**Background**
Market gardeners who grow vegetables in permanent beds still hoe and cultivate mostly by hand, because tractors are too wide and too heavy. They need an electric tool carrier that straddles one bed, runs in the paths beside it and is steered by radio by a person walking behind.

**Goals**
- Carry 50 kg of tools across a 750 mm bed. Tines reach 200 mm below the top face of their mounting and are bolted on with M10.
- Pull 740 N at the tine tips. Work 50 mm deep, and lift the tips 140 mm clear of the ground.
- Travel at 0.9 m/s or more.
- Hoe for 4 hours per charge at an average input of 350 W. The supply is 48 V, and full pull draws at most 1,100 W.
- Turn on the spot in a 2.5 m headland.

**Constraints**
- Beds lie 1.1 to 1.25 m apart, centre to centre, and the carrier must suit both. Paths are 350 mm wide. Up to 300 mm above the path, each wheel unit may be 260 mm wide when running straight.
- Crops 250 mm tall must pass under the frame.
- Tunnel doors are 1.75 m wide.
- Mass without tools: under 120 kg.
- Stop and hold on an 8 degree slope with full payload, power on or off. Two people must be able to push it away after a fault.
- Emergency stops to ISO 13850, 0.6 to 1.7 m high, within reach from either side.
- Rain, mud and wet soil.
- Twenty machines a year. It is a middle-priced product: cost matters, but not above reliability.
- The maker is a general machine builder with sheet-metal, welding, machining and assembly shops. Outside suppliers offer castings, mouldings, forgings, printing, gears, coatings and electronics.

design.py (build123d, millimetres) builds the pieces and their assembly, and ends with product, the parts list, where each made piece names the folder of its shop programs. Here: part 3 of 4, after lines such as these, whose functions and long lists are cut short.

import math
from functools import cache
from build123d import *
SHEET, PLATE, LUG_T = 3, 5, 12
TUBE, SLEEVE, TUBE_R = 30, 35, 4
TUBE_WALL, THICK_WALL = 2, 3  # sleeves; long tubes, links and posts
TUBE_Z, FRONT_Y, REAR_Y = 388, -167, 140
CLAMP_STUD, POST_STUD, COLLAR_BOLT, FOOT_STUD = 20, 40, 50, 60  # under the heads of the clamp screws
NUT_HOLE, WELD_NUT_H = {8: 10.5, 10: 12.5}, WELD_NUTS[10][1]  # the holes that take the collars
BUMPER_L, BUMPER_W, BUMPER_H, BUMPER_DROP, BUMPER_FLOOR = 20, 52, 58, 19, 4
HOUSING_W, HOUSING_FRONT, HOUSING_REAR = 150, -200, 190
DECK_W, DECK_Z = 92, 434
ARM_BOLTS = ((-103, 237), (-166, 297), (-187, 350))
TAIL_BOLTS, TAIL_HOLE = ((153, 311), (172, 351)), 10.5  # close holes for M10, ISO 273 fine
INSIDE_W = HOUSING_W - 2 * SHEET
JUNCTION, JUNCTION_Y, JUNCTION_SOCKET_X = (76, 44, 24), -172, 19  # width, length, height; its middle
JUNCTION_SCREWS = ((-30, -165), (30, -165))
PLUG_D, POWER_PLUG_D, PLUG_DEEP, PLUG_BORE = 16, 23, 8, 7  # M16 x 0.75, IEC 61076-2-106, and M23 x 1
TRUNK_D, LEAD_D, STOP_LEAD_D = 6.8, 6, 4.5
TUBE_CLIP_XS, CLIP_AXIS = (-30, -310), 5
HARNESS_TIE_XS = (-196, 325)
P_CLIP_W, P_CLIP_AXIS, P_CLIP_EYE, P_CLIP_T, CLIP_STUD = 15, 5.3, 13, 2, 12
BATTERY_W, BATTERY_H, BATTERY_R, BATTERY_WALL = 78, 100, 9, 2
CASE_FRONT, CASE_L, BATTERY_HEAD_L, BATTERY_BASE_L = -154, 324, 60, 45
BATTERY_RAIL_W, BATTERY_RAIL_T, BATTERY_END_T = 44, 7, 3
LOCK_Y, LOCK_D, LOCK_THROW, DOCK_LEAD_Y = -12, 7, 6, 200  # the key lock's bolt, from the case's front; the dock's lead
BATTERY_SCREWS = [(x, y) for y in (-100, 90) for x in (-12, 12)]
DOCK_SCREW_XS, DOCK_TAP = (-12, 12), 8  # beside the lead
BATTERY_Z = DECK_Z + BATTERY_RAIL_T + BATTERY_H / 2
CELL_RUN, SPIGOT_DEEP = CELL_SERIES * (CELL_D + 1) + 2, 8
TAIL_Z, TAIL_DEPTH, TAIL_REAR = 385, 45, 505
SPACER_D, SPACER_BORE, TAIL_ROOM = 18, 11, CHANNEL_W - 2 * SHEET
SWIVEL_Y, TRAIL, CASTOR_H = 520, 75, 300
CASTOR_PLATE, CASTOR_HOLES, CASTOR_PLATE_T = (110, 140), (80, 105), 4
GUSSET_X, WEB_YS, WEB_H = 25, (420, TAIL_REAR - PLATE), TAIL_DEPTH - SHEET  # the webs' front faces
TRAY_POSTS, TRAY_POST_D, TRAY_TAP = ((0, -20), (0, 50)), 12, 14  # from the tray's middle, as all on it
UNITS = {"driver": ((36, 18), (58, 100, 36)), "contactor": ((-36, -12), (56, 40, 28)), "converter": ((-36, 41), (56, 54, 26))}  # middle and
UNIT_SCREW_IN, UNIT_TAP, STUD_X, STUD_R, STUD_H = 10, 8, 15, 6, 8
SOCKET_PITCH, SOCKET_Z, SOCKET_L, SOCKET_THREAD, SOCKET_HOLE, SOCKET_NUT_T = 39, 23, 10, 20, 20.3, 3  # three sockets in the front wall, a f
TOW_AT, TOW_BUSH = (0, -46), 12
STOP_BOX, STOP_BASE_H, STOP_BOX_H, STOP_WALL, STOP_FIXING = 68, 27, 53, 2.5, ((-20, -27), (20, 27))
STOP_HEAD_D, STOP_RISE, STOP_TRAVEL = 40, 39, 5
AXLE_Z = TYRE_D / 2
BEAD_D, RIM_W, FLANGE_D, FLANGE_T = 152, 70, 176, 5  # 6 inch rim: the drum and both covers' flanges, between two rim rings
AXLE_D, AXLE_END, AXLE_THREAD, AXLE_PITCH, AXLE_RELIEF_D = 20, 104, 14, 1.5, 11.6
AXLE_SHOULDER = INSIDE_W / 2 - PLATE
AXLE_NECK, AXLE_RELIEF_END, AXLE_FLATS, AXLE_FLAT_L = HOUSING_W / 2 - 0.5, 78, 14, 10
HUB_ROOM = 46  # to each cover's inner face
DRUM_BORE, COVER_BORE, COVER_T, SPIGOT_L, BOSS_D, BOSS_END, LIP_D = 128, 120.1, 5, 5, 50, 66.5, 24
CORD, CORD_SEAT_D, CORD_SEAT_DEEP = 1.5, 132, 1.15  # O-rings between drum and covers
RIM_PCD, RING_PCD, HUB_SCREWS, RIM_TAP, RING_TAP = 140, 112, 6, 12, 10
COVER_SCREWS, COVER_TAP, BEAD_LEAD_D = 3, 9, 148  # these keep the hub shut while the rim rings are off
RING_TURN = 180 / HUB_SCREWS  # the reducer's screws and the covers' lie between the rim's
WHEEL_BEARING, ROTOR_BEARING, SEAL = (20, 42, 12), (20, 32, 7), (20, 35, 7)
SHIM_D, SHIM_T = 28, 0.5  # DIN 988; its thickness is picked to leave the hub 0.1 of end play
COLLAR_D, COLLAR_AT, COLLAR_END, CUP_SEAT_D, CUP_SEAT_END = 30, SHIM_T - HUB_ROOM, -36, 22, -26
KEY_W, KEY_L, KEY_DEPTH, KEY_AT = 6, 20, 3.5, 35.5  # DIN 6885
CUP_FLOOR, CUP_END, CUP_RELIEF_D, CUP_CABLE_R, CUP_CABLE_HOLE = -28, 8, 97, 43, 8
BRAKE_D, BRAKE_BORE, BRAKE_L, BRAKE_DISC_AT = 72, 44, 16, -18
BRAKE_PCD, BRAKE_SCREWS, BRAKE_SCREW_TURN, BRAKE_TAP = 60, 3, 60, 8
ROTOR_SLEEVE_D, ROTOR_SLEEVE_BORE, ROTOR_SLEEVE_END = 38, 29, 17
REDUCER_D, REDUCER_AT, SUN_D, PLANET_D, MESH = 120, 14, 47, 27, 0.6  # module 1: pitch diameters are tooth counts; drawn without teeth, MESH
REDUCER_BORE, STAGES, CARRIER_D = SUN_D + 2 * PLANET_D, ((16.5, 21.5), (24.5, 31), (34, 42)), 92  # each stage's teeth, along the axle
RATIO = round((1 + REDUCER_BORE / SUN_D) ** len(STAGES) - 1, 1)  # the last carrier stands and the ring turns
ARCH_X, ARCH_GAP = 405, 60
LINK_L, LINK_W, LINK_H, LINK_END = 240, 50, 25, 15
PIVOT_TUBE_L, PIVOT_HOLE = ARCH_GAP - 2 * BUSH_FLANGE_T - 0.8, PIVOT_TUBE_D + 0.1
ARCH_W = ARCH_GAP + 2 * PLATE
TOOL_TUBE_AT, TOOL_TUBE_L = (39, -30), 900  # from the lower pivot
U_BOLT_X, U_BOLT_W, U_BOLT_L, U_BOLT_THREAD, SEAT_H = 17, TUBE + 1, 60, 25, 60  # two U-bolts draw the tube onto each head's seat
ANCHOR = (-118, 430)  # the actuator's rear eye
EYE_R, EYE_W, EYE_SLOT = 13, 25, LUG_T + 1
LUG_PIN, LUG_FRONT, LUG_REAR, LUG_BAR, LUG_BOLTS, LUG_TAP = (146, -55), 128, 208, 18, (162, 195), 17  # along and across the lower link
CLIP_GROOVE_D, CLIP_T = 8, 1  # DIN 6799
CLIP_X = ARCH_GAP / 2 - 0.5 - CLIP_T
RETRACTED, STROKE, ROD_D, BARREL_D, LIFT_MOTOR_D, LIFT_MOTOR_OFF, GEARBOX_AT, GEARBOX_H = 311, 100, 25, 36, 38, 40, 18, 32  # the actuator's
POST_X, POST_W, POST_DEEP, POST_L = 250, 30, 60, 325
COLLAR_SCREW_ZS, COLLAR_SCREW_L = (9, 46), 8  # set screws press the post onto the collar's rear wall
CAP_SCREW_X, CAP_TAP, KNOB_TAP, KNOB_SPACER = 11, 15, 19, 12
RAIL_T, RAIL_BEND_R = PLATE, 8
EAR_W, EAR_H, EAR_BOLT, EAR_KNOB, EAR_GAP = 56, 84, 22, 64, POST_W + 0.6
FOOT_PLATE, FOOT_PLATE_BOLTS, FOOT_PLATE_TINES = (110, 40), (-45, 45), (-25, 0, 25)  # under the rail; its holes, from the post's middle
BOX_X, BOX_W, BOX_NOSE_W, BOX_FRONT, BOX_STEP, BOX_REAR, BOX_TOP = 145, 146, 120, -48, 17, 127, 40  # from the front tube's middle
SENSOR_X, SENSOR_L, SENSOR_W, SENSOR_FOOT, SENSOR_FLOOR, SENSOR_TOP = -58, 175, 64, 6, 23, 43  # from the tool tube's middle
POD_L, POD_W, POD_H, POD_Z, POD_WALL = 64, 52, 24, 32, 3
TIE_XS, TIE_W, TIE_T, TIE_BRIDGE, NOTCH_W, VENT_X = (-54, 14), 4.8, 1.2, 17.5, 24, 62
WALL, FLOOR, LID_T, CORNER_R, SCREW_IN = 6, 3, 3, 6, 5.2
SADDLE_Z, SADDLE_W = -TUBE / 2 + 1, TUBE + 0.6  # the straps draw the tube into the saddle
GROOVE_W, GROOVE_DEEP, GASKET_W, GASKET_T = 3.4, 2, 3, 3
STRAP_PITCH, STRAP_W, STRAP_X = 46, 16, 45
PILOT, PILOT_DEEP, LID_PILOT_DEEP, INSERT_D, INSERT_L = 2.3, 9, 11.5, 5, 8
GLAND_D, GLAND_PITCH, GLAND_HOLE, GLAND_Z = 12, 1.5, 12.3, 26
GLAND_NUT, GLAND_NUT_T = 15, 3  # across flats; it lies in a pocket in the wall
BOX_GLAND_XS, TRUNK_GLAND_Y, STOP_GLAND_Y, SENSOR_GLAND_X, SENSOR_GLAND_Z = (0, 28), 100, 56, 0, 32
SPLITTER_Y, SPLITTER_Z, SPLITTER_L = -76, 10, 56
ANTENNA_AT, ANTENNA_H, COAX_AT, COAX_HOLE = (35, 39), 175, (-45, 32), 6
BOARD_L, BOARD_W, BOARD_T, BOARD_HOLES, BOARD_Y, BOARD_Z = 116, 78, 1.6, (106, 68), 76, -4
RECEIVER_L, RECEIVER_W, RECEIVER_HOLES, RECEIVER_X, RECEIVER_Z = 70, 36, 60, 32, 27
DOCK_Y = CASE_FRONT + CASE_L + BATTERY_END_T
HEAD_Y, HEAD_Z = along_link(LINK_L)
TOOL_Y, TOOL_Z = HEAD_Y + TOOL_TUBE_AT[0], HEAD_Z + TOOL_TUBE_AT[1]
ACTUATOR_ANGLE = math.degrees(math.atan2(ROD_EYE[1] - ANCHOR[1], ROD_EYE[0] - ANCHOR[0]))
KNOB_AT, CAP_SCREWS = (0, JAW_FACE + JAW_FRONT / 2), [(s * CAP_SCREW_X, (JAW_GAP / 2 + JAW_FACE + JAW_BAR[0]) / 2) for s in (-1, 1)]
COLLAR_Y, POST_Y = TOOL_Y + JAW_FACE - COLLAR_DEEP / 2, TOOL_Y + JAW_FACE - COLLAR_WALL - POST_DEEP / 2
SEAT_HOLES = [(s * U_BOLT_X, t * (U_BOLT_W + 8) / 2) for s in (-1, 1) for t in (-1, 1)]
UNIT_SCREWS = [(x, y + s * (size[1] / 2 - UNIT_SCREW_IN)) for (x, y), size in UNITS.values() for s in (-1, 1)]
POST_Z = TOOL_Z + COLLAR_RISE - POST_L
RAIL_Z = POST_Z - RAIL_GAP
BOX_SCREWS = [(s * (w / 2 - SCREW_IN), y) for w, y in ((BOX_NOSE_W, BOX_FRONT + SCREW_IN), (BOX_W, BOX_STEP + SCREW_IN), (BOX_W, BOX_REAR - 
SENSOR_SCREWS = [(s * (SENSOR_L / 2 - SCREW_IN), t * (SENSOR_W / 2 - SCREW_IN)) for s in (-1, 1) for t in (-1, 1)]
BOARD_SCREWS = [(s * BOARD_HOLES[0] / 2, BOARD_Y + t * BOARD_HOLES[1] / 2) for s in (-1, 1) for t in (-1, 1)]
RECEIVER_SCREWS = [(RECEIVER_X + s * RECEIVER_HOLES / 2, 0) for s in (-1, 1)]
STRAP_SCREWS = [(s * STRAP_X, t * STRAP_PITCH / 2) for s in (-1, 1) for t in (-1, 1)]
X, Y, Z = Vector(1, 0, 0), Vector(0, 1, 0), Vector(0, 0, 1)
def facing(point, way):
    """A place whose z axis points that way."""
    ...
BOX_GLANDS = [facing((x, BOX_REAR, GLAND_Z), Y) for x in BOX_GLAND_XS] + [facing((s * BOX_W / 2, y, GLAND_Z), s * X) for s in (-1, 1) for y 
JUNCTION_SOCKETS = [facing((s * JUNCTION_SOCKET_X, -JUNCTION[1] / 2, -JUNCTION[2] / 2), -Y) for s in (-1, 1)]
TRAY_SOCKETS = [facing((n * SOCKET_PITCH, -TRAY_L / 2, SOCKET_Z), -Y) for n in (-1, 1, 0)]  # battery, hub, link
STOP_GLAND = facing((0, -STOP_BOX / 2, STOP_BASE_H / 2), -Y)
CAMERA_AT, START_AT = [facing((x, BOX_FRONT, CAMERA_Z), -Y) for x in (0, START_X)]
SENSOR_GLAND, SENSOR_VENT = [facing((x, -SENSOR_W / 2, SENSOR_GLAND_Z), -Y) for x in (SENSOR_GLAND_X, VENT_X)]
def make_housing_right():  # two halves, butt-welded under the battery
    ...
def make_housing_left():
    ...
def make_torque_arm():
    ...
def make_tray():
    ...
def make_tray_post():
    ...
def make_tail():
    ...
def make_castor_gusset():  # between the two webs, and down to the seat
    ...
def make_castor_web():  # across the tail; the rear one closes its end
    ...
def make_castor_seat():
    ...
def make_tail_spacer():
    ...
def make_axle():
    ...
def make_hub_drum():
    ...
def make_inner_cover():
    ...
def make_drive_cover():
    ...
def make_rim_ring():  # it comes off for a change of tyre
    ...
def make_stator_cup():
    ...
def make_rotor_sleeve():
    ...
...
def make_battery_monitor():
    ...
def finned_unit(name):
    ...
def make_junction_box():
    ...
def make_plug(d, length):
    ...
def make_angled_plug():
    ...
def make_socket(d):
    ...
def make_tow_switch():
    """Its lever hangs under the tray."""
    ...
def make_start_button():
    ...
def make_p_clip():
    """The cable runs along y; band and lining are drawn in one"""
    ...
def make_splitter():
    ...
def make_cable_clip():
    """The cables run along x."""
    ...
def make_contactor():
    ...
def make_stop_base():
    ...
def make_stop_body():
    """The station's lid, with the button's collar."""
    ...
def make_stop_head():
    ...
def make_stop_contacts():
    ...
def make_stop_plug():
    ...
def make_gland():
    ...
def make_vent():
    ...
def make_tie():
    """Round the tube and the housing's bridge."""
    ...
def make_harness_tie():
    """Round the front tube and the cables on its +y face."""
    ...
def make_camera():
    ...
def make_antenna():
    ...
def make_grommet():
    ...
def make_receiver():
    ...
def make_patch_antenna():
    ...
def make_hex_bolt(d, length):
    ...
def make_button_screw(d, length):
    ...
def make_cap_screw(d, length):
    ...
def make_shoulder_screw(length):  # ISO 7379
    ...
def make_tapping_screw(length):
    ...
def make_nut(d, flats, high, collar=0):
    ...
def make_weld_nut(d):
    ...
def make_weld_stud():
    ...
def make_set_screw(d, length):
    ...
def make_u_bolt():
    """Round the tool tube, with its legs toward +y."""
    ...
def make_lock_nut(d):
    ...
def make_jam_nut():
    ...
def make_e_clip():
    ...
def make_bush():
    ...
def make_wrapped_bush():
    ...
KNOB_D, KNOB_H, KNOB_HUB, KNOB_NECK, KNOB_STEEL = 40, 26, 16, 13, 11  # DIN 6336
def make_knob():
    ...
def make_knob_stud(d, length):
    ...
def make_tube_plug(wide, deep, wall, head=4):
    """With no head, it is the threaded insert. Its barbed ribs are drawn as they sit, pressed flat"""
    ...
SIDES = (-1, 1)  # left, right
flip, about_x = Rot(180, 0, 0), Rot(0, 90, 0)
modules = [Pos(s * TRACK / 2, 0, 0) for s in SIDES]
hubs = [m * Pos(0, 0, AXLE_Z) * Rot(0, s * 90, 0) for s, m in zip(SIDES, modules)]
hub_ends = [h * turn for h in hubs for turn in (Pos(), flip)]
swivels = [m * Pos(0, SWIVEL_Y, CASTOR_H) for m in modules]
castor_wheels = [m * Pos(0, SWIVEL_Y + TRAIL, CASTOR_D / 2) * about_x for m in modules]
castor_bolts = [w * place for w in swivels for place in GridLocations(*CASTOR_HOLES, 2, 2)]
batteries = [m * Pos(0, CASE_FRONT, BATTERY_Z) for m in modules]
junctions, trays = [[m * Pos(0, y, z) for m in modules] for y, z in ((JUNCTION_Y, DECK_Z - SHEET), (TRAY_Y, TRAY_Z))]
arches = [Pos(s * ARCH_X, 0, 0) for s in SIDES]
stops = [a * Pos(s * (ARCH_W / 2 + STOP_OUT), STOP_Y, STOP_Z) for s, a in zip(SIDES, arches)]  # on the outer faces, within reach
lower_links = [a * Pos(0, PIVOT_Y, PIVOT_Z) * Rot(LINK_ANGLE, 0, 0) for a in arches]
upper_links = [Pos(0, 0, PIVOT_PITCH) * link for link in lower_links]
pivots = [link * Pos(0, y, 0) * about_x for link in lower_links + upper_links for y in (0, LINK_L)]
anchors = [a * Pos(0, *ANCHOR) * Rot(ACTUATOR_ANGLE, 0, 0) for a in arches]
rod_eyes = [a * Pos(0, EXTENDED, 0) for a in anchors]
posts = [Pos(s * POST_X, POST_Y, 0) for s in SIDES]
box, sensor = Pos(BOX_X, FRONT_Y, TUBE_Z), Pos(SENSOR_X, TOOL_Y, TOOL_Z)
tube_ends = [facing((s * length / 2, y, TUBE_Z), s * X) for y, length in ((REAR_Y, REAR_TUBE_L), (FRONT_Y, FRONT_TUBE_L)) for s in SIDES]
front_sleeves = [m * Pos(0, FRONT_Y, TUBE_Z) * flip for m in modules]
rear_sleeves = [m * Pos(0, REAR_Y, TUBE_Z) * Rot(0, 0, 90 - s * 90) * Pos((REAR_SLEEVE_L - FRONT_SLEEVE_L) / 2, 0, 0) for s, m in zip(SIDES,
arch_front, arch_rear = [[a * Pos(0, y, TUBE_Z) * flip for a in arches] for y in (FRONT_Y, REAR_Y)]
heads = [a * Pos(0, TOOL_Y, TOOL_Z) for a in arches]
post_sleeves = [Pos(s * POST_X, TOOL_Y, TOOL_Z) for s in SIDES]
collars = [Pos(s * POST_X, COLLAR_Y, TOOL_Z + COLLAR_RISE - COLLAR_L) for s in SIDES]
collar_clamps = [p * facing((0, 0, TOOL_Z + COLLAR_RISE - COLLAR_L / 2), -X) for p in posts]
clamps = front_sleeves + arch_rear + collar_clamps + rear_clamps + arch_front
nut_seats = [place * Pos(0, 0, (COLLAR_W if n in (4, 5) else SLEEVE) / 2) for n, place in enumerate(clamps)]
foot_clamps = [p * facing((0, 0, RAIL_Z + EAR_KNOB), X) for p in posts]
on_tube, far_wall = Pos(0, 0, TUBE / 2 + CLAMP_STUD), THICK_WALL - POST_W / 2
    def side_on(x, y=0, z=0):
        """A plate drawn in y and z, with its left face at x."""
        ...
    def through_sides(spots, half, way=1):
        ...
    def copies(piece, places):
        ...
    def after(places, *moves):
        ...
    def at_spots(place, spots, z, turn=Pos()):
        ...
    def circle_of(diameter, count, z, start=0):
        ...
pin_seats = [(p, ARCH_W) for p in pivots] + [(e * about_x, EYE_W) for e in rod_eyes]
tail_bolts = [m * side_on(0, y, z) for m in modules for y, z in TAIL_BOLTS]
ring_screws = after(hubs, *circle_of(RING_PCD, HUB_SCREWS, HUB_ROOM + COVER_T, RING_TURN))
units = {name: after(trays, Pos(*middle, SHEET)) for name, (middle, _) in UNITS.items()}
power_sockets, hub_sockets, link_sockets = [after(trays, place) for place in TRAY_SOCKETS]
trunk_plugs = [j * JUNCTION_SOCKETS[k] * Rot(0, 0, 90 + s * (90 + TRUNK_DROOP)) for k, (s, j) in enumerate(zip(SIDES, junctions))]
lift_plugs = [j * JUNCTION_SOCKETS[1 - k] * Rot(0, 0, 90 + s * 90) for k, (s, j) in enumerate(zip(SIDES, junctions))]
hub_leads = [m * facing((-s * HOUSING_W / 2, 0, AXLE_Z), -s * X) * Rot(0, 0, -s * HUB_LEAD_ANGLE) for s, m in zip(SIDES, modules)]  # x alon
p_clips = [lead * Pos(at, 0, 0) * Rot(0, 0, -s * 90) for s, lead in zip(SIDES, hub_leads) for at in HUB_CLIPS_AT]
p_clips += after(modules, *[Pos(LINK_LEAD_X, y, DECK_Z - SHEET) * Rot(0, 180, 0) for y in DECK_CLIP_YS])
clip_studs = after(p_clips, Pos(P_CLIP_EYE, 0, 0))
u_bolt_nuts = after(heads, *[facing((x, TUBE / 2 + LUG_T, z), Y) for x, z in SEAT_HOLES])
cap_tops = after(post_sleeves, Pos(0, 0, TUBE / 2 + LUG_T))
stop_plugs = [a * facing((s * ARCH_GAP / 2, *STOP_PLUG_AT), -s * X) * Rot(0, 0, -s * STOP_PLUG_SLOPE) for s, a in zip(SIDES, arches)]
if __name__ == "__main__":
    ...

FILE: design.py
    rotor_bearings = after(hubs, Pos(0, 0, CUP_SEAT_END), Pos(0, 0, ROTOR_SLEEVE_END - ROTOR_BEARING[2]))

    # Machine screws in tapped holes go in with medium threadlocker; the clamp bolts are tightened to 8 N m and locked by their jam nuts,
    # the U-bolts to 15 N m, the axle nuts to 50 N m, and the tail's bolts to 40 N m while the machine's weight holds the tail against the rear sleeve.
    # The wheel bearings' outer rings are pressed in with retaining compound, which holds them when the covers are warm
    assembly = Compound(children=[
        Pos(0, FRONT_Y, TUBE_Z) * make_front_tube(),  # Front tube-1
        Pos(0, REAR_Y, TUBE_Z) * make_rear_tube(),  # Rear tube-1
        *copies(make_tube_plug(TUBE, TUBE, THICK_WALL, 0), tube_ends),  # Tube insert
        *copies(make_stop_plate(), tube_ends[:3]),  # Stop plate
        tube_ends[3] * make_corner_bumper(),  # Corner bumper-1
        tube_ends[3] * Pos(0, 0, BUMPER_FLOOR) * make_ring(8.4, 24, 2),  # Bumper washer-1
        *copies(make_button_screw(8, 16), [*after(tube_ends[:3], Pos(0, 0, SHEET)), tube_ends[3] * Pos(0, 0, BUMPER_FLOOR + 2)]),  # End screw
        *copies(make_housing_left(), modules),  # Housing left
        *copies(make_housing_right(), modules),  # Housing right
        *copies(make_front_sleeve(), front_sleeves),  # Front sleeve
        *copies(make_rear_sleeve(), rear_sleeves),  # Rear sleeve
        *copies(make_weld_nut(10), nut_seats),  # Weld nut
        *copies(make_hex_bolt(10, CLAMP_STUD), after(clamps[:4], on_tube)),  # Clamp bolt
        *copies(make_hex_bolt(10, COLLAR_BOLT), after(collar_clamps, Pos(0, 0, far_wall + COLLAR_BOLT))),  # Collar bolt
        *copies(make_jam_nut(), after(nut_seats[:6], Pos(0, 0, WELD_NUT_H))),  # Jam nut
        *copies(make_knob(), after(clamps[6:], on_tube)),  # Clamp knob
        *copies(make_knob_stud(10, CLAMP_STUD), after(clamps[6:], on_tube)),  # Clamp stud
        *copies(make_knob(), after(cap_tops, Pos(*KNOB_AT, KNOB_SPACER))),  # Post knob
        *copies(make_knob_stud(8, POST_STUD), after(cap_tops, Pos(*KNOB_AT, KNOB_SPACER))),  # Post stud
        *copies(make_ring(8.4, KNOB_HUB, KNOB_SPACER), after(cap_tops, Pos(*KNOB_AT))),  # Knob spacer
        *copies(make_battery_rail(), after(modules, Pos(0, 0, DECK_Z))),  # Battery rail
        *copies(make_battery_case(), batteries),  # Battery case
        *copies(make_battery_head(), batteries),  # Battery head
        *copies(make_battery_bolt(), batteries),  # Battery bolt
        *copies(make_battery_end(), after(batteries, Pos(0, CASE_L, 0))),  # Battery end
        *copies(make_battery_base(), after(modules, Pos(0, DOCK_Y, BATTERY_Z) * Rot(0, 0, 180))),  # Battery base
        *copies(make_button_screw(4, 12), after(modules, *[Pos(x, DOCK_LEAD_Y, DECK_Z) * flip for x in DOCK_SCREW_XS])),  # Dock screw
        *copies(make_battery_cells(), after(batteries, Pos(0, SPIGOT_DEEP + CELL_RUN / 2, 0))),  # Battery cells
        *copies(make_battery_monitor(), after(batteries, Pos(0, SPIGOT_DEEP + CELL_RUN, 0))),  # Battery monitor
        *copies(make_button_screw(5, 8), [spot for m in modules for spot in at_spots(m, BATTERY_SCREWS, DECK_Z - SHEET, flip)]),  # Battery screw
        *copies(make_junction_box(), junctions),  # Junction box
        *copies(make_button_screw(4, 8), [spot for m in modules for spot in at_spots(m, JUNCTION_SCREWS, DECK_Z)]),  # Junction screw
        *copies(make_angled_plug(), trunk_plugs + lift_plugs),  # Plug
        *copies(make_tray(), trays),  # Tray
        *copies(make_tray_post(), [spot for t in trays for spot in at_spots(t, TRAY_POSTS, SHEET)]),  # Tray post
        *copies(make_button_screw(6, 12), [spot for t in trays for spot in at_spots(t, TRAY_POSTS, 0, flip)]),  # Tray screw
        *copies(finned_unit("driver"), units["driver"]),  # Motor driver
        *copies(make_contactor(), units["contactor"]),  # Contactor
        *copies(finned_unit("converter"), units["converter"]),  # Converter
        *copies(make_button_screw(4, 8), [spot for t in trays for spot in at_spots(t, UNIT_SCREWS, 0, flip)]),  # Unit screw
        *copies(make_tow_switch(), after(trays, Pos(*TOW_AT))),  # Tow switch
        *copies(make_nut(TOW_BUSH, GLAND_NUT, GLAND_NUT_T), after(trays, Pos(*TOW_AT) * flip)),  # Switch nut
        *copies(make_socket(POWER_PLUG_D), power_sockets),  # Power socket
        *copies(make_socket(POWER_PLUG_D), hub_sockets),  # Hub socket
        *copies(make_socket(PLUG_D), link_sockets),  # Link socket
        *copies(make_nut(SOCKET_THREAD, 24, SOCKET_NUT_T), after(trays, *after(TRAY_SOCKETS, Pos(0, 0, -SHEET) * flip))),  # Socket nut
        *copies(make_plug(POWER_PLUG_D, 2 * POWER_PLUG_D), after(power_sockets, Pos(0, 0, SOCKET_L))),  # Power plug
        *copies(make_plug(POWER_PLUG_D, 2 * POWER_PLUG_D), after(hub_sockets, Pos(0, 0, SOCKET_L))),  # Hub plug
        *copies(make_plug(PLUG_D, 2 * PLUG_D), after(link_sockets, Pos(0, 0, SOCKET_L))),  # Link plug
        *copies(make_cable_clip(), [facing((x, FRONT_Y + TUBE / 2, TUBE_Z), Y) for x in TUBE_CLIP_XS]),  # Cable clip
        *copies(make_harness_tie(), [Pos(x, FRONT_Y, TUBE_Z) * Rot(0, 0, 90 + s * 90) for s, x in zip(SIDES, HARNESS_TIE_XS)]),  # Harness tie
        *copies(make_weld_stud(), clip_studs),  # Clip stud
        *copies(make_p_clip(), p_clips),  # P-clip
        *copies(make_ring(6.4, 12, 1.6), after(clip_studs, Pos(0, 0, P_CLIP_T))),  # Clip washer
        *copies(make_lock_nut(6), after(clip_studs, Pos(0, 0, P_CLIP_T + 1.6))),  # Clip nut
        *copies(make_axle(), hubs),  # Axle
        *copies(make_cable_boot(), after(hub_leads, Pos(0, 0, AXLE_END - HOUSING_W / 2))),  # Cable boot
        *copies(make_ring(AXLE_D + 0.1, SHIM_D, SHIM_T, -HUB_ROOM), hubs),  # Shim
        *copies(make_stator_cup(), hubs),  # Stator cup
        *copies(make_stator_stack(), hubs),  # Stator stack
        *copies(make_stator_windings(), hubs),  # Stator windings
        *copies(make_hall_board(), hubs),  # Hall board
        *copies(make_motor_rotor(), hubs),  # Motor rotor
        *copies(make_brake_body(), hubs),  # Brake body
        *copies(make_brake_disc(), hubs),  # Brake disc
        *copies(make_cap_screw(4, 14), after(hubs, *after(circle_of(BRAKE_PCD, BRAKE_SCREWS, COLLAR_END, BRAKE_SCREW_TURN), flip))),  # Brake screw
        *copies(make_encoder_ring(), hubs),  # Encoder ring
        *copies(make_encoder_head(), hubs),  # Encoder head
        *copies(make_rotor_sleeve(), hubs),  # Rotor sleeve
        *copies(make_inner_ring(ROTOR_BEARING, 23.8), rotor_bearings),  # Rotor bearing inner
        *copies(make_outer_ring(ROTOR_BEARING, 23.8), rotor_bearings),  # Rotor bearing outer
        *copies(make_bearing_spacer(), after(hubs, Pos(0, 0, CUP_SEAT_END + ROTOR_BEARING[2]))),  # Bearing spacer
        *copies(make_key(), after(hubs, *[Plane((0, s * (AXLE_D / 2 - KEY_DEPTH), KEY_AT), x_dir=Z, z_dir=s * Y).location for s in SIDES])),  # Key
        *copies(make_reducer_sun(), hubs),  # Reducer sun
        *copies(make_reducer_carrier(), hubs),  # Reducer carrier
        *copies(make_reducer_ring(), hubs),  # Reducer ring
        *copies(make_hub_drum(), hubs),  # Hub drum
        *copies(make_drive_cover(), hubs),  # Drive cover
        *copies(make_inner_cover(), after(hubs, flip)),  # Inner cover
        *copies(make_inner_ring(WHEEL_BEARING, 27), after(hub_ends, Pos(0, 0, HUB_ROOM))),  # Wheel bearing inner
        *copies(make_outer_ring(WHEEL_BEARING, 27), after(hub_ends, Pos(0, 0, HUB_ROOM))),  # Wheel bearing outer
        *copies(make_shaft_seal(), after(hub_ends, Pos(0, 0, HUB_ROOM + WHEEL_BEARING[2] + SEAL[2] + 0.3) * flip)),  # Shaft seal
        *copies(make_cap_screw(4, 12), after(hub_ends, *circle_of(RIM_PCD, COVER_SCREWS, RIM_W / 2 + FLANGE_T, RING_TURN))),  # Cover screw
        *copies(make_rim_ring(), after(hub_ends, Pos(0, 0, RIM_W / 2 + FLANGE_T))),  # Rim ring
        *copies(make_cap_screw(5, 20), after(hub_ends, *circle_of(RIM_PCD, HUB_SCREWS, RIM_W / 2 + 2 * FLANGE_T))),  # Rim screw
        *copies(make_ring(5.2, 9, 1), ring_screws),  # Sealing washer
        *copies(make_cap_screw(5, 12), after(ring_screws, Pos(0, 0, 1))),  # Ring screw
        *copies(make_o_ring(), after(hub_ends, Pos(0, 0, (RIM_W - CORD_SEAT_DEEP) / 2))),  # Cover ring
        *copies(make_drive_tyre(), after(modules, Pos(0, 0, AXLE_Z) * about_x)),  # Drive tyre
        *copies(make_torque_arm(), after(modules, side_on(-INSIDE_W / 2, 0, AXLE_Z), side_on(AXLE_SHOULDER, 0, AXLE_Z))),  # Torque arm
        *copies(make_button_screw(5, 8), through_sides(ARM_BOLTS, HOUSING_W / 2)),  # Arm screw
        *copies(make_ring(15, 28, 2.5), through_sides([(0, AXLE_Z)], HOUSING_W / 2)),  # Axle washer
        *copies(make_lock_nut(AXLE_THREAD), through_sides([(0, AXLE_Z)], HOUSING_W / 2 + 2.5)),  # Axle nut
        *copies(make_tail(), modules),  # Tail
        *copies(make_castor_gusset(), after(swivels, *[side_on(s * GUSSET_X - PLATE / 2, 0, PLATE) for s in SIDES])),  # Castor gusset
        *copies(make_castor_web(), after(modules, *[facing((0, y + PLATE, TAIL_Z - SHEET), -Y) for y in WEB_YS])),  # Castor web
        *copies(make_castor_seat(), swivels),  # Castor seat
        *copies(make_tail_spacer(), after(tail_bolts, Pos(0, 0, -TAIL_ROOM / 2))),  # Tail spacer
        *copies(make_ring(10.5, 20, 2), through_sides(TAIL_BOLTS, HOUSING_W / 2)),  # Tail washer
        *copies(make_hex_bolt(10, 170), after(tail_bolts, flip * Pos(0, 0, HOUSING_W / 2 + 2))),  # Tail bolt
        *copies(make_lock_nut(10), after(tail_bolts, Pos(0, 0, HOUSING_W / 2 + 2))),  # Tail nut
        *copies(make_castor_plate(), swivels),  # Castor plate
        *copies(make_castor_fork(), swivels),  # Castor fork
        *copies(make_castor_rim(), castor_wheels),  # Castor rim
        *copies(make_castor_tyre(), castor_wheels),  # Castor tyre
        *copies(make_hex_bolt(10, 25), after(castor_bolts, Pos(0, 0, PLATE) * Rot(0, 0, 90))),  # Castor bolt
        *copies(make_lock_nut(10), after(castor_bolts, Pos(0, 0, -CASTOR_PLATE_T) * flip * Rot(0, 0, 90))),  # Castor nut
        *copies(make_arch_plate(), after(arches, side_on(-ARCH_W / 2), side_on(ARCH_GAP / 2))),  # Arch plate
        *copies(make_clamp_sleeve(), arch_front + arch_rear),  # Clamp sleeve
        *copies(make_stop_shelf(), [place * Pos(0, 0, -PLATE) * Rot(0, 0, 90 + s * 90) for s, place in zip(SIDES, stops)]),  # Stop shelf
        *copies(make_stop_base(), stops),  # Stop base
        *copies(make_button_screw(4, 8), [spot for place in stops for spot in at_spots(place, STOP_FIXING, STOP_WALL)]),  # Stop screw
        *copies(make_stop_body(), stops),  # Stop body
        *copies(make_stop_head(), after(stops, Pos(0, 0, STOP_BOX_H))),  # Stop head
        *copies(make_stop_contacts(), after(stops, Pos(0, 0, STOP_BOX_H))),  # Stop contacts
        *copies(make_stop_plug(), stop_plugs),  # Stop plug
        *copies(make_anchor_lug(), after(arches, side_on(-LUG_T / 2, FRONT_Y, TUBE_Z))),  # Anchor lug
        *copies(make_anchor_pin(), after(anchors, about_x)),  # Anchor pin

        *copies(make_e_clip(), after(arches, *[facing((s * (CLIP_X + 0.025), *ANCHOR), s * X) for s in SIDES])),  # Pin clip
        *copies(make_actuator_housing(), anchors),  # Actuator housing
        *copies(make_actuator_motor(), anchors),  # Actuator motor
        *copies(make_actuator_rod(), rod_eyes),  # Actuator rod
        *copies(make_lower_link(), lower_links),  # Lower link
        *copies(make_upper_link(), upper_links),  # Upper link
        *copies(make_pivot_tube(), pivots),  # Pivot tube
        *copies(make_bush(), after(pivots, Pos(0, 0, PIVOT_TUBE_L / 2), flip * Pos(0, 0, PIVOT_TUBE_L / 2))),  # Pivot bush
        *copies(make_lift_lug(), after(lower_links, side_on(-LUG_T / 2))),  # Lift lug
        *copies(make_wrapped_bush(), after(lower_links, side_on(-LUG_T / 2, *LUG_PIN))),  # Lug bush
        *copies(make_lug_sleeve(), after(lower_links, *[Pos(0, y, THICK_WALL - LINK_H / 2) for y in LUG_BOLTS])),  # Lug sleeve
        *copies(make_hex_bolt(6, 40), after(lower_links, *[Pos(0, y, LINK_H / 2) for y in LUG_BOLTS])),  # Lug bolt
        *copies(make_shoulder_screw(ARCH_W), after(pivots, flip * Pos(0, 0, ARCH_W / 2))),  # Pivot screw
        *copies(make_shoulder_screw(EYE_W), after(rod_eyes, about_x * flip * Pos(0, 0, EYE_W / 2))),  # Rod screw
        *copies(make_ring(8.4, 16, 1.6), [place * Pos(0, 0, wide / 2) for place, wide in pin_seats]),  # Pivot washer
        *copies(make_lock_nut(8), [place * Pos(0, 0, wide / 2 + 1.6) for place, wide in pin_seats]),  # Pivot nut
        *copies(make_head_plate(), after(arches, side_on(-ARCH_W / 2, HEAD_Y, HEAD_Z), side_on(ARCH_GAP / 2, HEAD_Y, HEAD_Z))),  # Head plate
        *copies(make_head_seat(), after(heads, facing((0, TUBE / 2, 0), Y))),  # Head seat
        *copies(make_u_bolt(), after(heads, *[Pos(s * U_BOLT_X, 0, 0) for s in SIDES])),  # U-bolt
        *copies(make_ring(8.4, 16, 1.6), u_bolt_nuts),  # U-bolt washer
        *copies(make_lock_nut(8), after(u_bolt_nuts, Pos(0, 0, 1.6))),  # U-bolt nut
        Pos(0, TOOL_Y, TOOL_Z) * make_tool_tube(),  # Tool tube-1
        *copies(make_tube_plug(TUBE, TUBE, THICK_WALL), [facing((s * TOOL_TUBE_L / 2, TOOL_Y, TOOL_Z), s * X) for s in SIDES]),  # Tube plug
        *copies(make_post_sleeve(), post_sleeves),  # Post sleeve
        *copies(make_post_cap(), after(cap_tops, Pos(0, 0, -LUG_T))),  # Post cap
        *copies(make_cap_screw(6, 25), [spot for place in cap_tops for spot in at_spots(place, CAP_SCREWS, 0)]),  # Cap screw
        *copies(make_post_collar(), collars),  # Post collar
        *copies(make_set_screw(8, COLLAR_SCREW_L), after(collars, *[facing((0, POST_Y - COLLAR_Y - POST_DEEP / 2 - COLLAR_SCREW_L, z), -Y) for z in COLLAR_SCREW_ZS])),  # Collar screw
        *copies(make_post(), after(posts, Pos(0, 0, POST_Z))),  # Post
        *copies(make_tube_plug(POST_W, POST_DEEP, THICK_WALL), after(posts, Pos(0, 0, POST_Z + POST_L))),  # Post plug
        Pos(0, POST_Y, RAIL_Z) * make_tool_rail(),  # Tool rail-1
        *copies(make_foot_ear(), after(posts, side_on(-EAR_GAP / 2 - PLATE, 0, RAIL_Z), side_on(EAR_GAP / 2, 0, RAIL_Z))),  # Foot ear
        *copies(make_weld_nut(8), after(foot_clamps, Pos(0, 0, EAR_GAP / 2 + PLATE))),  # Foot weld nut
        *copies(make_foot_plate(), after(posts, Pos(0, 0, RAIL_Z - RAIL_T))),  # Foot plate
        *copies(make_ring(8.4, 24, 2), after(posts, *[Pos(x, 0, RAIL_Z) for x in FOOT_PLATE_BOLTS])),  # Plate washer
        *copies(make_hex_bolt(8, 16), after(posts, *[Pos(x, 0, RAIL_Z + 2) for x in FOOT_PLATE_BOLTS])),  # Plate bolt
        *copies(make_knob(), after(foot_clamps, Pos(0, 0, far_wall + FOOT_STUD))),  # Foot knob
        *copies(make_knob_stud(8, FOOT_STUD), after(foot_clamps, Pos(0, 0, far_wall + FOOT_STUD))),  # Foot stud
        *copies(make_foot_sleeve(), after(posts, side_on(-EAR_GAP / 2, 0, RAIL_Z + EAR_BOLT))),  # Foot sleeve
        *copies(make_hex_bolt(8, 55), after(posts, facing((-EAR_GAP / 2 - PLATE, 0, RAIL_Z + EAR_BOLT), -X))),  # Foot bolt
        *copies(make_lock_nut(8), after(posts, side_on(EAR_GAP / 2 + PLATE, 0, RAIL_Z + EAR_BOLT))),  # Foot nut
        box * make_control_box(),  # Control box-1
        box * Pos(0, 0, BOX_TOP - GROOVE_DEEP) * make_control_gasket(),  # Control gasket-1
        box * Pos(0, 0, BOX_TOP) * make_control_lid(),  # Control lid-1
        box * Pos(0, BOARD_Y, BOARD_Z) * make_control_board(),  # Control board-1
        box * CAMERA_AT * make_camera(),  # Camera-1
        box * START_AT * make_start_button(),  # Start button-1
        box * Pos(*ANTENNA_AT, BOX_TOP + LID_T) * make_antenna(),  # Antenna-1
        box * Pos(*ANTENNA_AT, BOX_TOP) * flip * make_button_screw(4, 10),  # Antenna screw-1
        box * Pos(*COAX_AT, BOX_TOP + LID_T) * make_grommet(),  # Grommet-1
        *copies(make_gland(), [*after([box], *BOX_GLANDS), sensor * SENSOR_GLAND, *after(stops, STOP_GLAND)]),  # Gland
        *copies(make_nut(GLAND_D, GLAND_NUT, GLAND_NUT_T), after(after([box], *BOX_GLANDS, CAMERA_AT, START_AT) + after([sensor], SENSOR_GLAND, SENSOR_VENT), Pos(0, 0, GLAND_NUT_T - WALL) * flip)),  # Gland nut
        sensor * Pos(SENSOR_GLAND_X, SPLITTER_Y, SPLITTER_Z) * flip * make_splitter(),  # Splitter-1
        sensor * SENSOR_VENT * make_vent(),  # Vent-1
        *copies(make_tie(), after([sensor], *[Pos(x, 0, 0) for x in TIE_XS])),  # Tie
        sensor * make_sensor_housing(),  # Sensor housing-1
        sensor * Pos(0, 0, SENSOR_TOP - GROOVE_DEEP) * make_sensor_gasket(),  # Sensor gasket-1
        sensor * Pos(0, 0, SENSOR_TOP) * make_sensor_lid(),  # Sensor lid-1
        sensor * Pos(RECEIVER_X, 0, RECEIVER_Z) * make_receiver(),  # Satellite receiver-1
        sensor * Pos(SENSOR_L / 2 + POD_L / 2, 0, POD_Z + POD_WALL + 1 - POD_H / 2) * make_patch_antenna(),  # Patch antenna-1
        *copies(make_tapping_screw(9.5), at_spots(box, BOARD_SCREWS, BOARD_Z + BOARD_T) + at_spots(sensor, RECEIVER_SCREWS, RECEIVER_Z + BOARD_T)),  # Board screw
        *copies(make_tapping_screw(13), at_spots(box, BOX_SCREWS, BOX_TOP + LID_T) + at_spots(sensor, SENSOR_SCREWS, SENSOR_TOP + LID_T)),  # Lid screw
        *copies(make_strap(), after([box], *[Pos(s * STRAP_X, 0, -TUBE / 2 - SHEET) for s in SIDES])),  # Strap
        *copies(make_ring(4, INSERT_D, INSERT_L, -INSERT_L), at_spots(box, STRAP_SCREWS, SADDLE_Z, flip)),  # Strap insert
        *copies(make_button_screw(4, 10), at_spots(box, STRAP_SCREWS, -TUBE / 2 - SHEET, flip)),  # Strap screw
    ])

    def made(name, material, finish, **more):
        return {name: {"folder": name.lower().replace(" ", "_"), "material": material, "finish": finish, **more}}

    def bought(name, what, finish=None, material=None, grams=None, **more):
        given = {"finish": finish, "material": material, "grams": grams}
        return {name: {"bought": what, **{key: value for key, value in given.items() if value}, **more}}

    def thread(male, d, pitch, place, length):
        """It runs down from the place's origin."""
        return {"male": male, "d": d, "pitch": pitch, "from": list(place.position), "to": list((place * Pos(0, 0, -length)).position)}

    def unit_threads(name):
        return [thread(False, 4, 0.7, Pos(0, s * (UNITS[name][1][1] / 2 - UNIT_SCREW_IN)) * flip, UNIT_TAP) for s in SIDES]

    def socket_threads(d, pitch):
        return [thread(False, d, pitch, Pos(0, 0, SOCKET_L), PLUG_DEEP), thread(True, SOCKET_THREAD, 1.5, Pos(), SHEET + 2 * SOCKET_NUT_T)]

    def one(piece, *numbers):
        return [f"{piece}-{n}" for n in numbers or (1,)]

    def of(k, *pieces, each=1):
        """The copies on the left (0) or right (1) side."""
        return [f"{piece}-{k * each + n + 1}" for piece in pieces for n in range(each)]

    def put(names, way=None, travel=0):
        return {"put": names, "from": list(way), "travel": travel} if way else {"put": names}

    def group(name, *steps):
        return {"group": name, "steps": list(steps)}

    def halves(names, travel, way=X):
        """The first half comes from the left, the second from the right."""
        return [put(names[: len(names) // 2], -way, travel), put(names[len(names) // 2 :], way, travel)]

    def joined(how, firsts, seconds):
        return [[a, b, how] for a in firsts for b in seconds]

    def paired(how, firsts, seconds):
        return [[a, b, how] for a, b in zip(firsts, seconds)]

    def run(body, place, *points):
        return [(body, (place * Pos(*point)).position) for point in points]

    def cable(d, finish, *runs, ease=3.4):
        """Straight from corner to corner, and round each one with a radius of so many diameters."""
        bodies, points = zip(*sum(runs, []))
        legs = [b - a for a, b in zip(points, points[1:])]
        through = [[bodies[0], points[0], legs[0]]]
        for n, (come, go) in enumerate(zip(legs, legs[1:]), 1):
            room = min(come.length * (0.98 if n == 1 else 0.49), go.length * (0.98 if n == len(legs) - 1 else 0.49))
            back = min(room, ease * d * math.tan(math.radians(come.get_angle(go)) / 2))
            through += [[bodies[n], points[n] - come.normalized() * back, come], [bodies[n], points[n] + go.normalized() * back, go]]
        through.append([bodies[-1], points[-1], legs[-1]])
        return {"d": d, "finish": finish, "through": [[body, [round(v, 2) for v in point], [round(v, 3) for v in way.normalized()]] for body, point, way in through]}

    STEEL, ZINC, FLAKE, BLACK, ALUMINIUM = "mild steel S235", "zinc steel", "zinc flake steel", "black plastic", "aluminium 6061-T6"
    MOTOR = "frameless brushless motor 48 V 430 W, 2.4 N m, 6.7 peak, 1700 rpm, 100 x 15, bore 62, with Hall sensors and winding thermistor"
    BRAKE = f"hollow spring-applied brake 0.8 N m, 24 V 6 W, bore {ROTOR_SLEEVE_D}, {BRAKE_D} x {BRAKE_L}"
    REDUCER = f"hollow planetary reducer {RATIO}:1, three stages of module 1, teeth {SUN_D}/{PLANET_D}/{REDUCER_BORE}, ring output, 120 x 32, 80 N m, 160 peak"
    ACTUATOR = f"electric linear actuator 24 V, 2500 N, 4 mm/s, stroke {STROKE}, {RETRACTED} retracted, self-locking to 2500 N, end switches, Hall feedback, IP65"
    CASTOR = f"swivel castor 260 x 85 with air tyre 3.00-4, plate 140 x 110, offset {TRAIL}, 150 kg"
    BATTERY = "e-bike battery 48 V 20 Ah, lithium, with protection board, thermistor, 30 A fuse, key lock, charging socket, slide rail and dock"
    STOP = f"emergency stop station {STOP_BOX} x {STOP_BOX}, {STOP_HEAD_D} mm head, turn to release, 2 NC, M12 entry, IP65"
    KNOBS = {"Clamp": (10, 1.5, CLAMP_STUD, 21), "Post": (8, 1.25, POST_STUD, 22), "Foot": (8, 1.25, FOOT_STUD, 30)}
    NAMES = ("left", "right")

    # Pieces
    pieces = {
        **made("Front tube", "stainless steel 304", "stainless steel"),
        **made("Rear tube", "stainless steel 304", "stainless steel"),
        **made("Tool tube", "stainless steel 304", "stainless steel"),
        **made("Housing left", STEEL, ZINC),
        **made("Housing right", STEEL, ZINC),
        **made("Front sleeve", STEEL, ZINC),
        **made("Rear sleeve", STEEL, ZINC),
        **made("Stop plate", STEEL, ZINC),
        **made("Tray", STEEL, ZINC),
        **made("Tray post", STEEL, ZINC),
        **made("Torque arm", "alloy steel 42CrMo4", ZINC),
        **made("Tail", STEEL, ZINC),
        **made("Castor gusset", STEEL, ZINC),
        **made("Castor web", STEEL, ZINC),
        **made("Castor seat", STEEL, ZINC),
        **made("Tail spacer", STEEL, ZINC),
        **made("Axle", "alloy steel 42CrMo4", "nickel", threads=[thread(True, AXLE_THREAD, AXLE_PITCH, facing((0, 0, s * AXLE_END), s * Z), AXLE_END - AXLE_RELIEF_END) for s in SIDES]),
        **made("Stator cup", ALUMINIUM, "black anodised"),
        **made("Rotor sleeve", "steel C45", ZINC),
        **made("Bearing spacer", STEEL, ZINC),
        **made("Hub drum", ALUMINIUM, "black anodised"),
        **made("Drive cover", ALUMINIUM, "black anodised"),
        **made("Inner cover", ALUMINIUM, "black anodised"),
        **made("Rim ring", "aluminium 5052-H32", "black anodised"),
        **made("Arch plate", STEEL, ZINC),
        **made("Clamp sleeve", STEEL, ZINC),
        **made("Stop shelf", STEEL, ZINC),
        **made("Anchor lug", STEEL, ZINC),
        **made("Anchor pin", "stainless steel 303", "stainless steel"),
        **made("Lower link", "structural steel S355", ZINC),
        **made("Upper link", "structural steel S355", ZINC),
        **made("Pivot tube", STEEL, ZINC),
        **made("Lift lug", STEEL, ZINC),
        **made("Lug sleeve", STEEL, ZINC),
        **made("Head plate", STEEL, ZINC),
        **made("Head seat", STEEL, ZINC),
        **made("Post sleeve", "structural steel S355", ZINC),
        **made("Post cap", STEEL, ZINC),
        **made("Post collar", STEEL, ZINC),
        **made("Post", "structural steel S355", ZINC),
        **made("Tool rail", "structural steel S355", ZINC),
        **made("Foot ear", STEEL, ZINC),
        **made("Foot plate", STEEL, ZINC),
        **made("Foot sleeve", STEEL, ZINC),
        **made("Strap", STEEL, ZINC),
        **made("Corner bumper", "PA12", "#d9d2b0 plastic"),
        **made("Control box", "PA12", BLACK),
        **made("Control lid", "aluminium 5052-H32", "black paint"),
        **made("Sensor housing", "PA12", "#3fa06e plastic"),
        **made("Sensor lid", "aluminium 5052-H32", "#3fa06e paint"),
        **made("Control gasket", "foam", "black foam"),
        **made("Sensor gasket", "foam", "black foam"),
        **made("Control board", "FR4", "green"),
        **bought("Battery rail", BATTERY, BLACK, "aluminium", 290, threads=[thread(False, 5, 0.8, Pos(x, y, BATTERY_RAIL_T), BATTERY_RAIL_T) for x, y in BATTERY_SCREWS]),
        **bought("Battery case", BATTERY, "#e4e6e8 paint", "aluminium", 590),
        **bought("Battery head", BATTERY, BLACK, "ABS", 230),
        **bought("Battery bolt", BATTERY, "nickel", "steel", 5),
        **bought("Battery end", BATTERY, BLACK, "ABS", 80),
        **bought("Battery base", BATTERY, BLACK, "ABS with brass inserts", 170, threads=[thread(False, 4, 0.7, Pos(x, DOCK_Y - DOCK_LEAD_Y, -BATTERY_H / 2) * flip, DOCK_TAP) for x in DOCK_SCREW_XS]),
        **bought("Battery cells", BATTERY, "blue plastic", "lithium cells 21700", 3770),
        **bought("Battery monitor", BATTERY, "green", "FR4", 80),
        **bought("Junction box", "sealed junction box with two M16 sockets and a 12-core lead, IP67", "#1f8a4c plastic", "PA6", 120, threads=[*[thread(False, PLUG_D, 0.75, place, PLUG_DEEP) for place in JUNCTION_SOCKETS], *[thread(False, 4, 0.7, Pos(x, y - JUNCTION_Y), UNIT_TAP) for x, y in JUNCTION_SCREWS]]),
        **bought("Motor driver", "brushless servo driver 48 V, 20 A, 40 A peak, isolated CAN with 120 ohm terminator, Hall, encoder and thermistor inputs, precharge, potted, IP67", "black anodised", "aluminium", 420, threads=unit_threads("driver")),
        **bought("Contactor", "sealed two-pole DC contactor 48 V 50 A, coil 24 V 2 W, with mirror contact", BLACK, "PA6", 190, threads=unit_threads("contactor")),
        **bought("Converter", "isolated DC converter 48 V to 24 V 6 A, with input fuse, potted, IP67", "aluminium", "aluminium", 190, threads=unit_threads("converter")),
        **bought("Tow switch", "sealed toggle switch, three-pole changeover, 24 V 5 A, M12 bush, IP67", "black rubber", "PA6 and brass", 16, threads=[thread(True, TOW_BUSH, 0.75, Pos(0, 0, SHEET), SHEET + 8)]),
        **bought("Switch nut", "panel nut M12 x 0.75", "nickel", "brass", 2, threads=[thread(False, TOW_BUSH, 0.75, flip, GLAND_NUT_T)]),
        **bought("Power socket", "circular hybrid panel socket M23, male contacts, 3 x 28 A and 12 signal, keyed, IP67", "nickel", "zinc and PA6", 34, threads=socket_threads(POWER_PLUG_D, 1)),
        **bought("Hub socket", "circular hybrid panel socket M23, female contacts, 3 x 28 A and 12 signal, keyed, IP67", "nickel", "zinc and PA6", 34, threads=socket_threads(POWER_PLUG_D, 1)),
        **bought("Link socket", "circular panel socket M16, 12 poles, 3 A, keyed, IP67", "nickel", "zinc and PA6", 24, threads=socket_threads(PLUG_D, 0.75)),
        **bought("Socket nut", "lock nut M20 x 1.5", "nickel", "brass", 5, threads=[thread(False, SOCKET_THREAD, 1.5, flip, SOCKET_NUT_T)]),
        **bought("Stator stack", MOTOR, "steel", "laminated silicon steel", 255),
        **bought("Stator windings", MOTOR, "copper", "copper, potted", 250),
        **bought("Hall board", MOTOR, "green", "glass-epoxy board", 4),
        **bought("Motor rotor", MOTOR, "nickel", "steel ring with neodymium magnets", 177),
        **bought("Brake body", BRAKE, ZINC, STEEL, 270, threads=[thread(False, 4, 0.7, spot * flip, BRAKE_TAP) for spot in circle_of(BRAKE_PCD, BRAKE_SCREWS, CUP_FLOOR, BRAKE_SCREW_TURN)]),
        **bought("Brake disc", BRAKE, "black linings", "steel with linings", 40),
        **bought("Encoder ring", "magnetic encoder ring 58 x 38.2 x 2, 64 pole pairs", BLACK, "ferrite on steel", 15),
        **bought("Encoder head", "magnetic encoder read head 5 V, quadrature", "green", "glass-epoxy board", 1),
        **bought("Reducer sun", REDUCER, "steel", "case-hardening steel 16MnCr5", 70),
        **bought("Reducer carrier", REDUCER, "steel", "case-hardening steel 16MnCr5", 820),
        **bought("Reducer ring", REDUCER, "blackened steel", "alloy steel 42CrMo4", 920, threads=[thread(False, 5, 0.8, spot, RING_TAP) for spot in circle_of(RING_PCD, HUB_SCREWS, HUB_ROOM, RING_TURN)]),
        **bought("Rotor bearing inner", "BEARING 6804"),
        **bought("Rotor bearing outer", "BEARING 6804"),
        **bought("Wheel bearing inner", "BEARING 6004"),
        **bought("Wheel bearing outer", "BEARING 6004"),
        **bought("Shaft seal", "rotary shaft seal 20 x 35 x 7, type AS, nbr", "black rubber", "rubber", 10),
        **bought("Key", f"parallel key DIN6885 A 6 x 6 x {KEY_L}, steel C45", "bright steel", "steel C45", 5.3),
        **bought("Shim", f"shim ring DIN 988 {AXLE_D} x {SHIM_D} x {SHIM_T}", "bright steel", STEEL, 1.2),
        **bought("Cover ring", f"ORING {DRUM_BORE}x{CORD}"),
        **bought("Sealing washer", "sealing washer for M5, 9 x 1, steel with a nitrile lip", ZINC, STEEL, 0.3),
        **bought("Cable boot", "elbow cable gland, M14 x 1.5 female, cable 4 to 7, IP68", "nickel", "brass", 36, threads=[thread(False, AXLE_THREAD, AXLE_PITCH, Pos(), PLUG_DEEP)]),
        **bought("Drive tyre", "lugged tyre 4.00-6, 350 x 100, foam-filled", "black rubber", "rubber", 3600),
        **bought("Castor plate", CASTOR, ZINC, STEEL, 700),
        **bought("Castor fork", CASTOR, ZINC, STEEL, 1450),
        **bought("Castor rim", CASTOR, "#d41f26 plastic", "PP", 380),
        **bought("Castor tyre", CASTOR, "black rubber", "rubber", 1050),
        **bought("Actuator housing", ACTUATOR, "aluminium", "aluminium and zinc", 640),
        **bought("Actuator motor", ACTUATOR, "light grey paint", "steel", 330),
        **bought("Actuator rod", ACTUATOR, "chrome", "stainless steel", 430),
        **bought("Stop base", STOP, "grey plastic", "ABS", 45, threads=[thread(False, GLAND_D, GLAND_PITCH, STOP_GLAND, 9)]),
        **bought("Stop body", STOP, "yellow plastic", "ABS", 50),
        **bought("Stop head", STOP, "red plastic", "PA6", 14),
        **bought("Stop contacts", STOP, "grey plastic", "PA6", 28),
        **bought("Stop plug", "sealed inline plug pair, 4 poles, keyed, with adhesive foot, IP67", "#1f8a4c plastic", "PA6", 5),
        **bought("Start button", "sealed push button, 2 NO, 24 V 1 A, M12 x 1.5 barrel, IP67", BLACK, "aluminium", 8, threads=[thread(True, GLAND_D, GLAND_PITCH, Pos(), 12)]),
        **bought("Camera", "serial camera module 5 V, M12 x 1.5 barrel, IP67", BLACK, "aluminium", 14, threads=[thread(True, GLAND_D, GLAND_PITCH, Pos(), 12)]),
        **bought("Antenna", "whip antenna 2.4 GHz, M4 foot with its seal, U.FL lead", BLACK, "steel and TPE", 35, threads=[thread(False, 4, 0.7, flip, 9)]),
        **bought("Satellite receiver", "RTK satellite receiver with inertial unit 5 V 0.6 W", "blue", "FR4", 16),
        **bought("Patch antenna", "active satellite patch antenna 25 x 25", "#d8c8a8 ceramic", "ceramic", 18),
        **bought("Grommet", "rubber grommet for a 6 mm hole, 6 x 2.5, 3 mm panel", "black rubber", "rubber", 0.6, flexible=True),
        **bought("Gland", "GLAND M12", BLACK),
        **bought("Gland nut", "lock nut M12 x 1.5 for a cable gland", "nickel", "brass", 2, threads=[thread(False, GLAND_D, GLAND_PITCH, flip, GLAND_NUT_T)]),
        **bought("Vent", "pressure vent M12 x 1.5, IP68", BLACK, "PA6", 2, threads=[thread(True, GLAND_D, GLAND_PITCH, Pos(), 7)]),
        **bought("Tie", "cable tie 200 x 4.8, UV-stable", BLACK, "PA6", 1.2, flexible=True),
        **bought("Harness tie", "cable tie 200 x 4.8, UV-stable", BLACK, "PA6", 1.2, flexible=True),
        **bought("Plug", "angled circular plug M16, 14 poles, 3 A, for 0.25 mm2, keyed, IP67", BLACK, "PA6 and brass", 30, threads=[thread(True, PLUG_D, 0.75, Pos(), PLUG_DEEP - 1)]),
        **bought("Link plug", "circular plug M16, 12 poles, 3 A, for 0.25 mm2, keyed, IP67", BLACK, "PA6 and brass", 24, threads=[thread(True, PLUG_D, 0.75, Pos(), PLUG_DEEP - 1)]),
        **bought("Power plug", "circular hybrid plug M23, female contacts, 3 x 28 A and 12 signal, keyed, IP67", "nickel", "zinc and PA6", 70, threads=[thread(True, POWER_PLUG_D, 1, Pos(), PLUG_DEEP - 1)]),
        **bought("Hub plug", "circular hybrid plug M23, male contacts, 3 x 28 A and 12 signal, keyed, IP67", "nickel", "zinc and PA6", 70, threads=[thread(True, POWER_PLUG_D, 1, Pos(), PLUG_DEEP - 1)]),
        **bought("Splitter", "moulded cable splitter, 8 cores to 2 x 4, IP67", "#b9c4d6 plastic", "TPU", 9),  # moulded on its cables, which carry it
        **bought("Cable clip", "self-adhesive cable clip for two cables of 7", BLACK, "PA6", 1.5),
        **bought("P-clip", f"P-clip {LEAD_D} mm, band {P_CLIP_W} wide, rubber-lined steel, M6", ZINC, "zinc steel", 6),
        **bought("Clip stud", f"weld stud M6 x {CLIP_STUD}, ISO 13918 PT, steel 4.8", ZINC, STEEL, 2.4, threads=[thread(True, 6, 1, Pos(0, 0, CLIP_STUD), CLIP_STUD - 2)]),
        **bought("U-bolt", f"square U-bolt M8, {U_BOLT_W} x {U_BOLT_L} inside, 8.8", ZINC, "bolt steel 23MnB4", 62, threads=[thread(True, 8, 1.25, facing((0, U_BOLT_L - TUBE / 2, z), Y), U_BOLT_THREAD) for _, z in SEAT_HOLES[:2]]),
        **bought("Knob spacer", f"steel spacer sleeve {KNOB_HUB} x 8.4 x {KNOB_SPACER}", ZINC, STEEL, 14),
        **bought("Pivot bush", "flanged plain bush 10 x 12 x 10, flange 18, plastic", "#3a3a3a plastic", "acetal (POM)", 0.7),
        **bought("Lug bush", "wrapped composite bush 10 x 12 x 12", "tin-plated steel", "mild steel strip with sintered bronze and PTFE lining", 3.1),
        **bought("Tube plug", "ribbed plug for tube 30 x 30 x 3", BLACK, "polyethylene", 4.9),
        **bought("Post plug", "ribbed plug for tube 60 x 30 x 3", "light grey plastic", "polyethylene", 9),
        **bought("Tube insert", "barbed threaded insert M8 for tube 30 x 30 x 3", BLACK, "PA6 with steel nut", 18, threads=[thread(False, 8, 1.25, Pos(), 20)]),
        **bought("Weld nut", "hexagon weld nut DIN 929 M10", ZINC, STEEL, 10, threads=[thread(False, 10, 1.5, flip, 8)]),
        **bought("Foot weld nut", "hexagon weld nut DIN 929 M8", ZINC, STEEL, 5, threads=[thread(False, 8, 1.25, flip, 6.5)]),
        **bought("Pivot screw", f"shoulder screw 10 x {ARCH_W}, M8, ISO 7379, 12.9, zinc flake ISO 10683", FLAKE, "alloy steel 12.9", 57, threads=[thread(True, 8, 1.25, Pos(0, 0, -ARCH_W), 13)]),
        **bought("Rod screw", f"shoulder screw 10 x {EYE_W}, M8, ISO 7379, 12.9, zinc flake ISO 10683", FLAKE, "alloy steel 12.9", 30, threads=[thread(True, 8, 1.25, Pos(0, 0, -EYE_W), 13)]),
        **bought("Bumper washer", "large washer ISO 7093 for M8, 8.4 x 24 x 2", ZINC, STEEL, 6),
        **bought("End screw", "ISO7380 M8x16", ZINC),
        **bought("Clamp bolt", f"ISO4017 M10x{CLAMP_STUD}", ZINC),
        **bought("Collar bolt", f"ISO4017 M10x{COLLAR_BOLT}", ZINC),
        **bought("Jam nut", "ISO4035 M10", ZINC),
        **bought("Battery screw", "ISO7380 M5x8"),
        **bought("Dock screw", "ISO7380 M4x12"),
        **bought("Junction screw", "ISO7380 M4x8"),
        **bought("Unit screw", "ISO7380 M4x8"),
        **bought("Tray screw", "ISO7380 M6x12", ZINC),
        **bought("Clip washer", "ISO7089 M6", ZINC),
        **bought("Clip nut", "ISO7040 M6", ZINC),
        **bought("Brake screw", "ISO4762 M4x14"),
        **bought("Cover screw", "ISO4762 M4x12", "blackened steel"),
        **bought("Rim screw", "ISO4762 M5x20", "blackened steel"),
        **bought("Ring screw", "ISO4762 M5x12", "blackened steel"),
        **bought("Arm screw", "ISO7380 M5x8", ZINC),
        **bought("Axle washer", "ISO7089 M14", ZINC),
        **bought("Axle nut", "ISO10511 M14x1.5", ZINC),
        **bought("Tail bolt", "ISO4017 M10x170", ZINC),
        **bought("Tail washer", "ISO7089 M10", ZINC),
        **bought("Tail nut", "ISO7040 M10", ZINC),
        **bought("Stop screw", "ISO7380 M4x8"),
        **bought("U-bolt washer", "ISO7089 M8", ZINC),
        **bought("U-bolt nut", "ISO7040 M8", ZINC),
        **bought("Cap screw", "ISO4762 M6x25", ZINC),
        **bought("Collar screw", f"ISO4026 M8x{COLLAR_SCREW_L}", ZINC),
        **bought("Castor bolt", "ISO4017 M10x25", ZINC),
        **bought("Castor nut", "ISO7040 M10", ZINC),
        **bought("Pin clip", f"DIN6799 {CLIP_GROOVE_D}"),
        **bought("Lug bolt", "ISO4017 M6x40", ZINC),
        **bought("Pivot washer", "ISO7089 M8", ZINC),
        **bought("Pivot nut", "ISO7040 M8", ZINC),
        **bought("Foot bolt", "ISO4017 M8x55", ZINC),
        **bought("Foot nut", "ISO7040 M8", ZINC),
        **bought("Plate washer", "large washer ISO 7093 for M8, 8.4 x 24 x 2", ZINC, STEEL, 6),
        **bought("Plate bolt", "ISO4017 M8x16", ZINC),
        **bought("Antenna screw", "ISO7380 M4x10"),
        **bought("Board screw", "TAPPING 2.9x9.5"),
        **bought("Lid screw", "TAPPING 2.9x13", "blackened steel"),
        **bought("Strap insert", "INSERT M4x8"),
        **bought("Strap screw", "ISO7380 M4x10"),
    }
    for name, (d, pitch, length, stud_grams) in KNOBS.items():
        what = f"seven-lobe clamping knob {KNOB_D} with M{d}x{length} stud"
        pieces |= bought(f"{name} knob", what, BLACK, "PA6, glass-filled", 17) | bought(f"{name} stud", what, ZINC, "zinc steel", stud_grams, threads=[thread(True, d, pitch, Pos(), length)])

    # Bodies, joins, joints and sub-assemblies; the frame takes what is not listed
    # Arches, heads, posts and boxes are set along their tubes once for a tool, and the posts in height; they are listed as fixed
    bodies = {"frame": [], "carriage": [*one("Tool tube"), *one("Tool rail"), *one("Tube plug", 1, 2), *one("Weld nut", 5, 6), *one("Collar bolt", 1, 2), *one("Jam nut", 5, 6)]}
    bodies["carriage"] += [*one("Pivot screw", 2, 4, 6, 8), *one("Pivot washer", 2, 4, 6, 8), *one("Pivot nut", 2, 4, 6, 8), *one("Gland", 7), *one("Gland nut", 9, 10), *one("Splitter"), *one("Board screw", 5, 6), *one("Lid screw", 7, 8, 9, 10)]
    bodies["carriage"] += of(0, "Sensor housing", "Sensor gasket", "Sensor lid", "Satellite receiver", "Patch antenna", "Vent") + one("Tie", 1, 2)
    joins, joints, stops_at, loops, couples, drives, cables, sub_assemblies = [], [], [], [], [], [], [], []
    steps = {step: [] for step in ("arches", "modules", "lift", "heads", "posts", "feet")}
    up_arch = Vector(0, math.cos(math.radians(ACTUATOR_ANGLE)), math.sin(math.radians(ACTUATOR_ANGLE)))
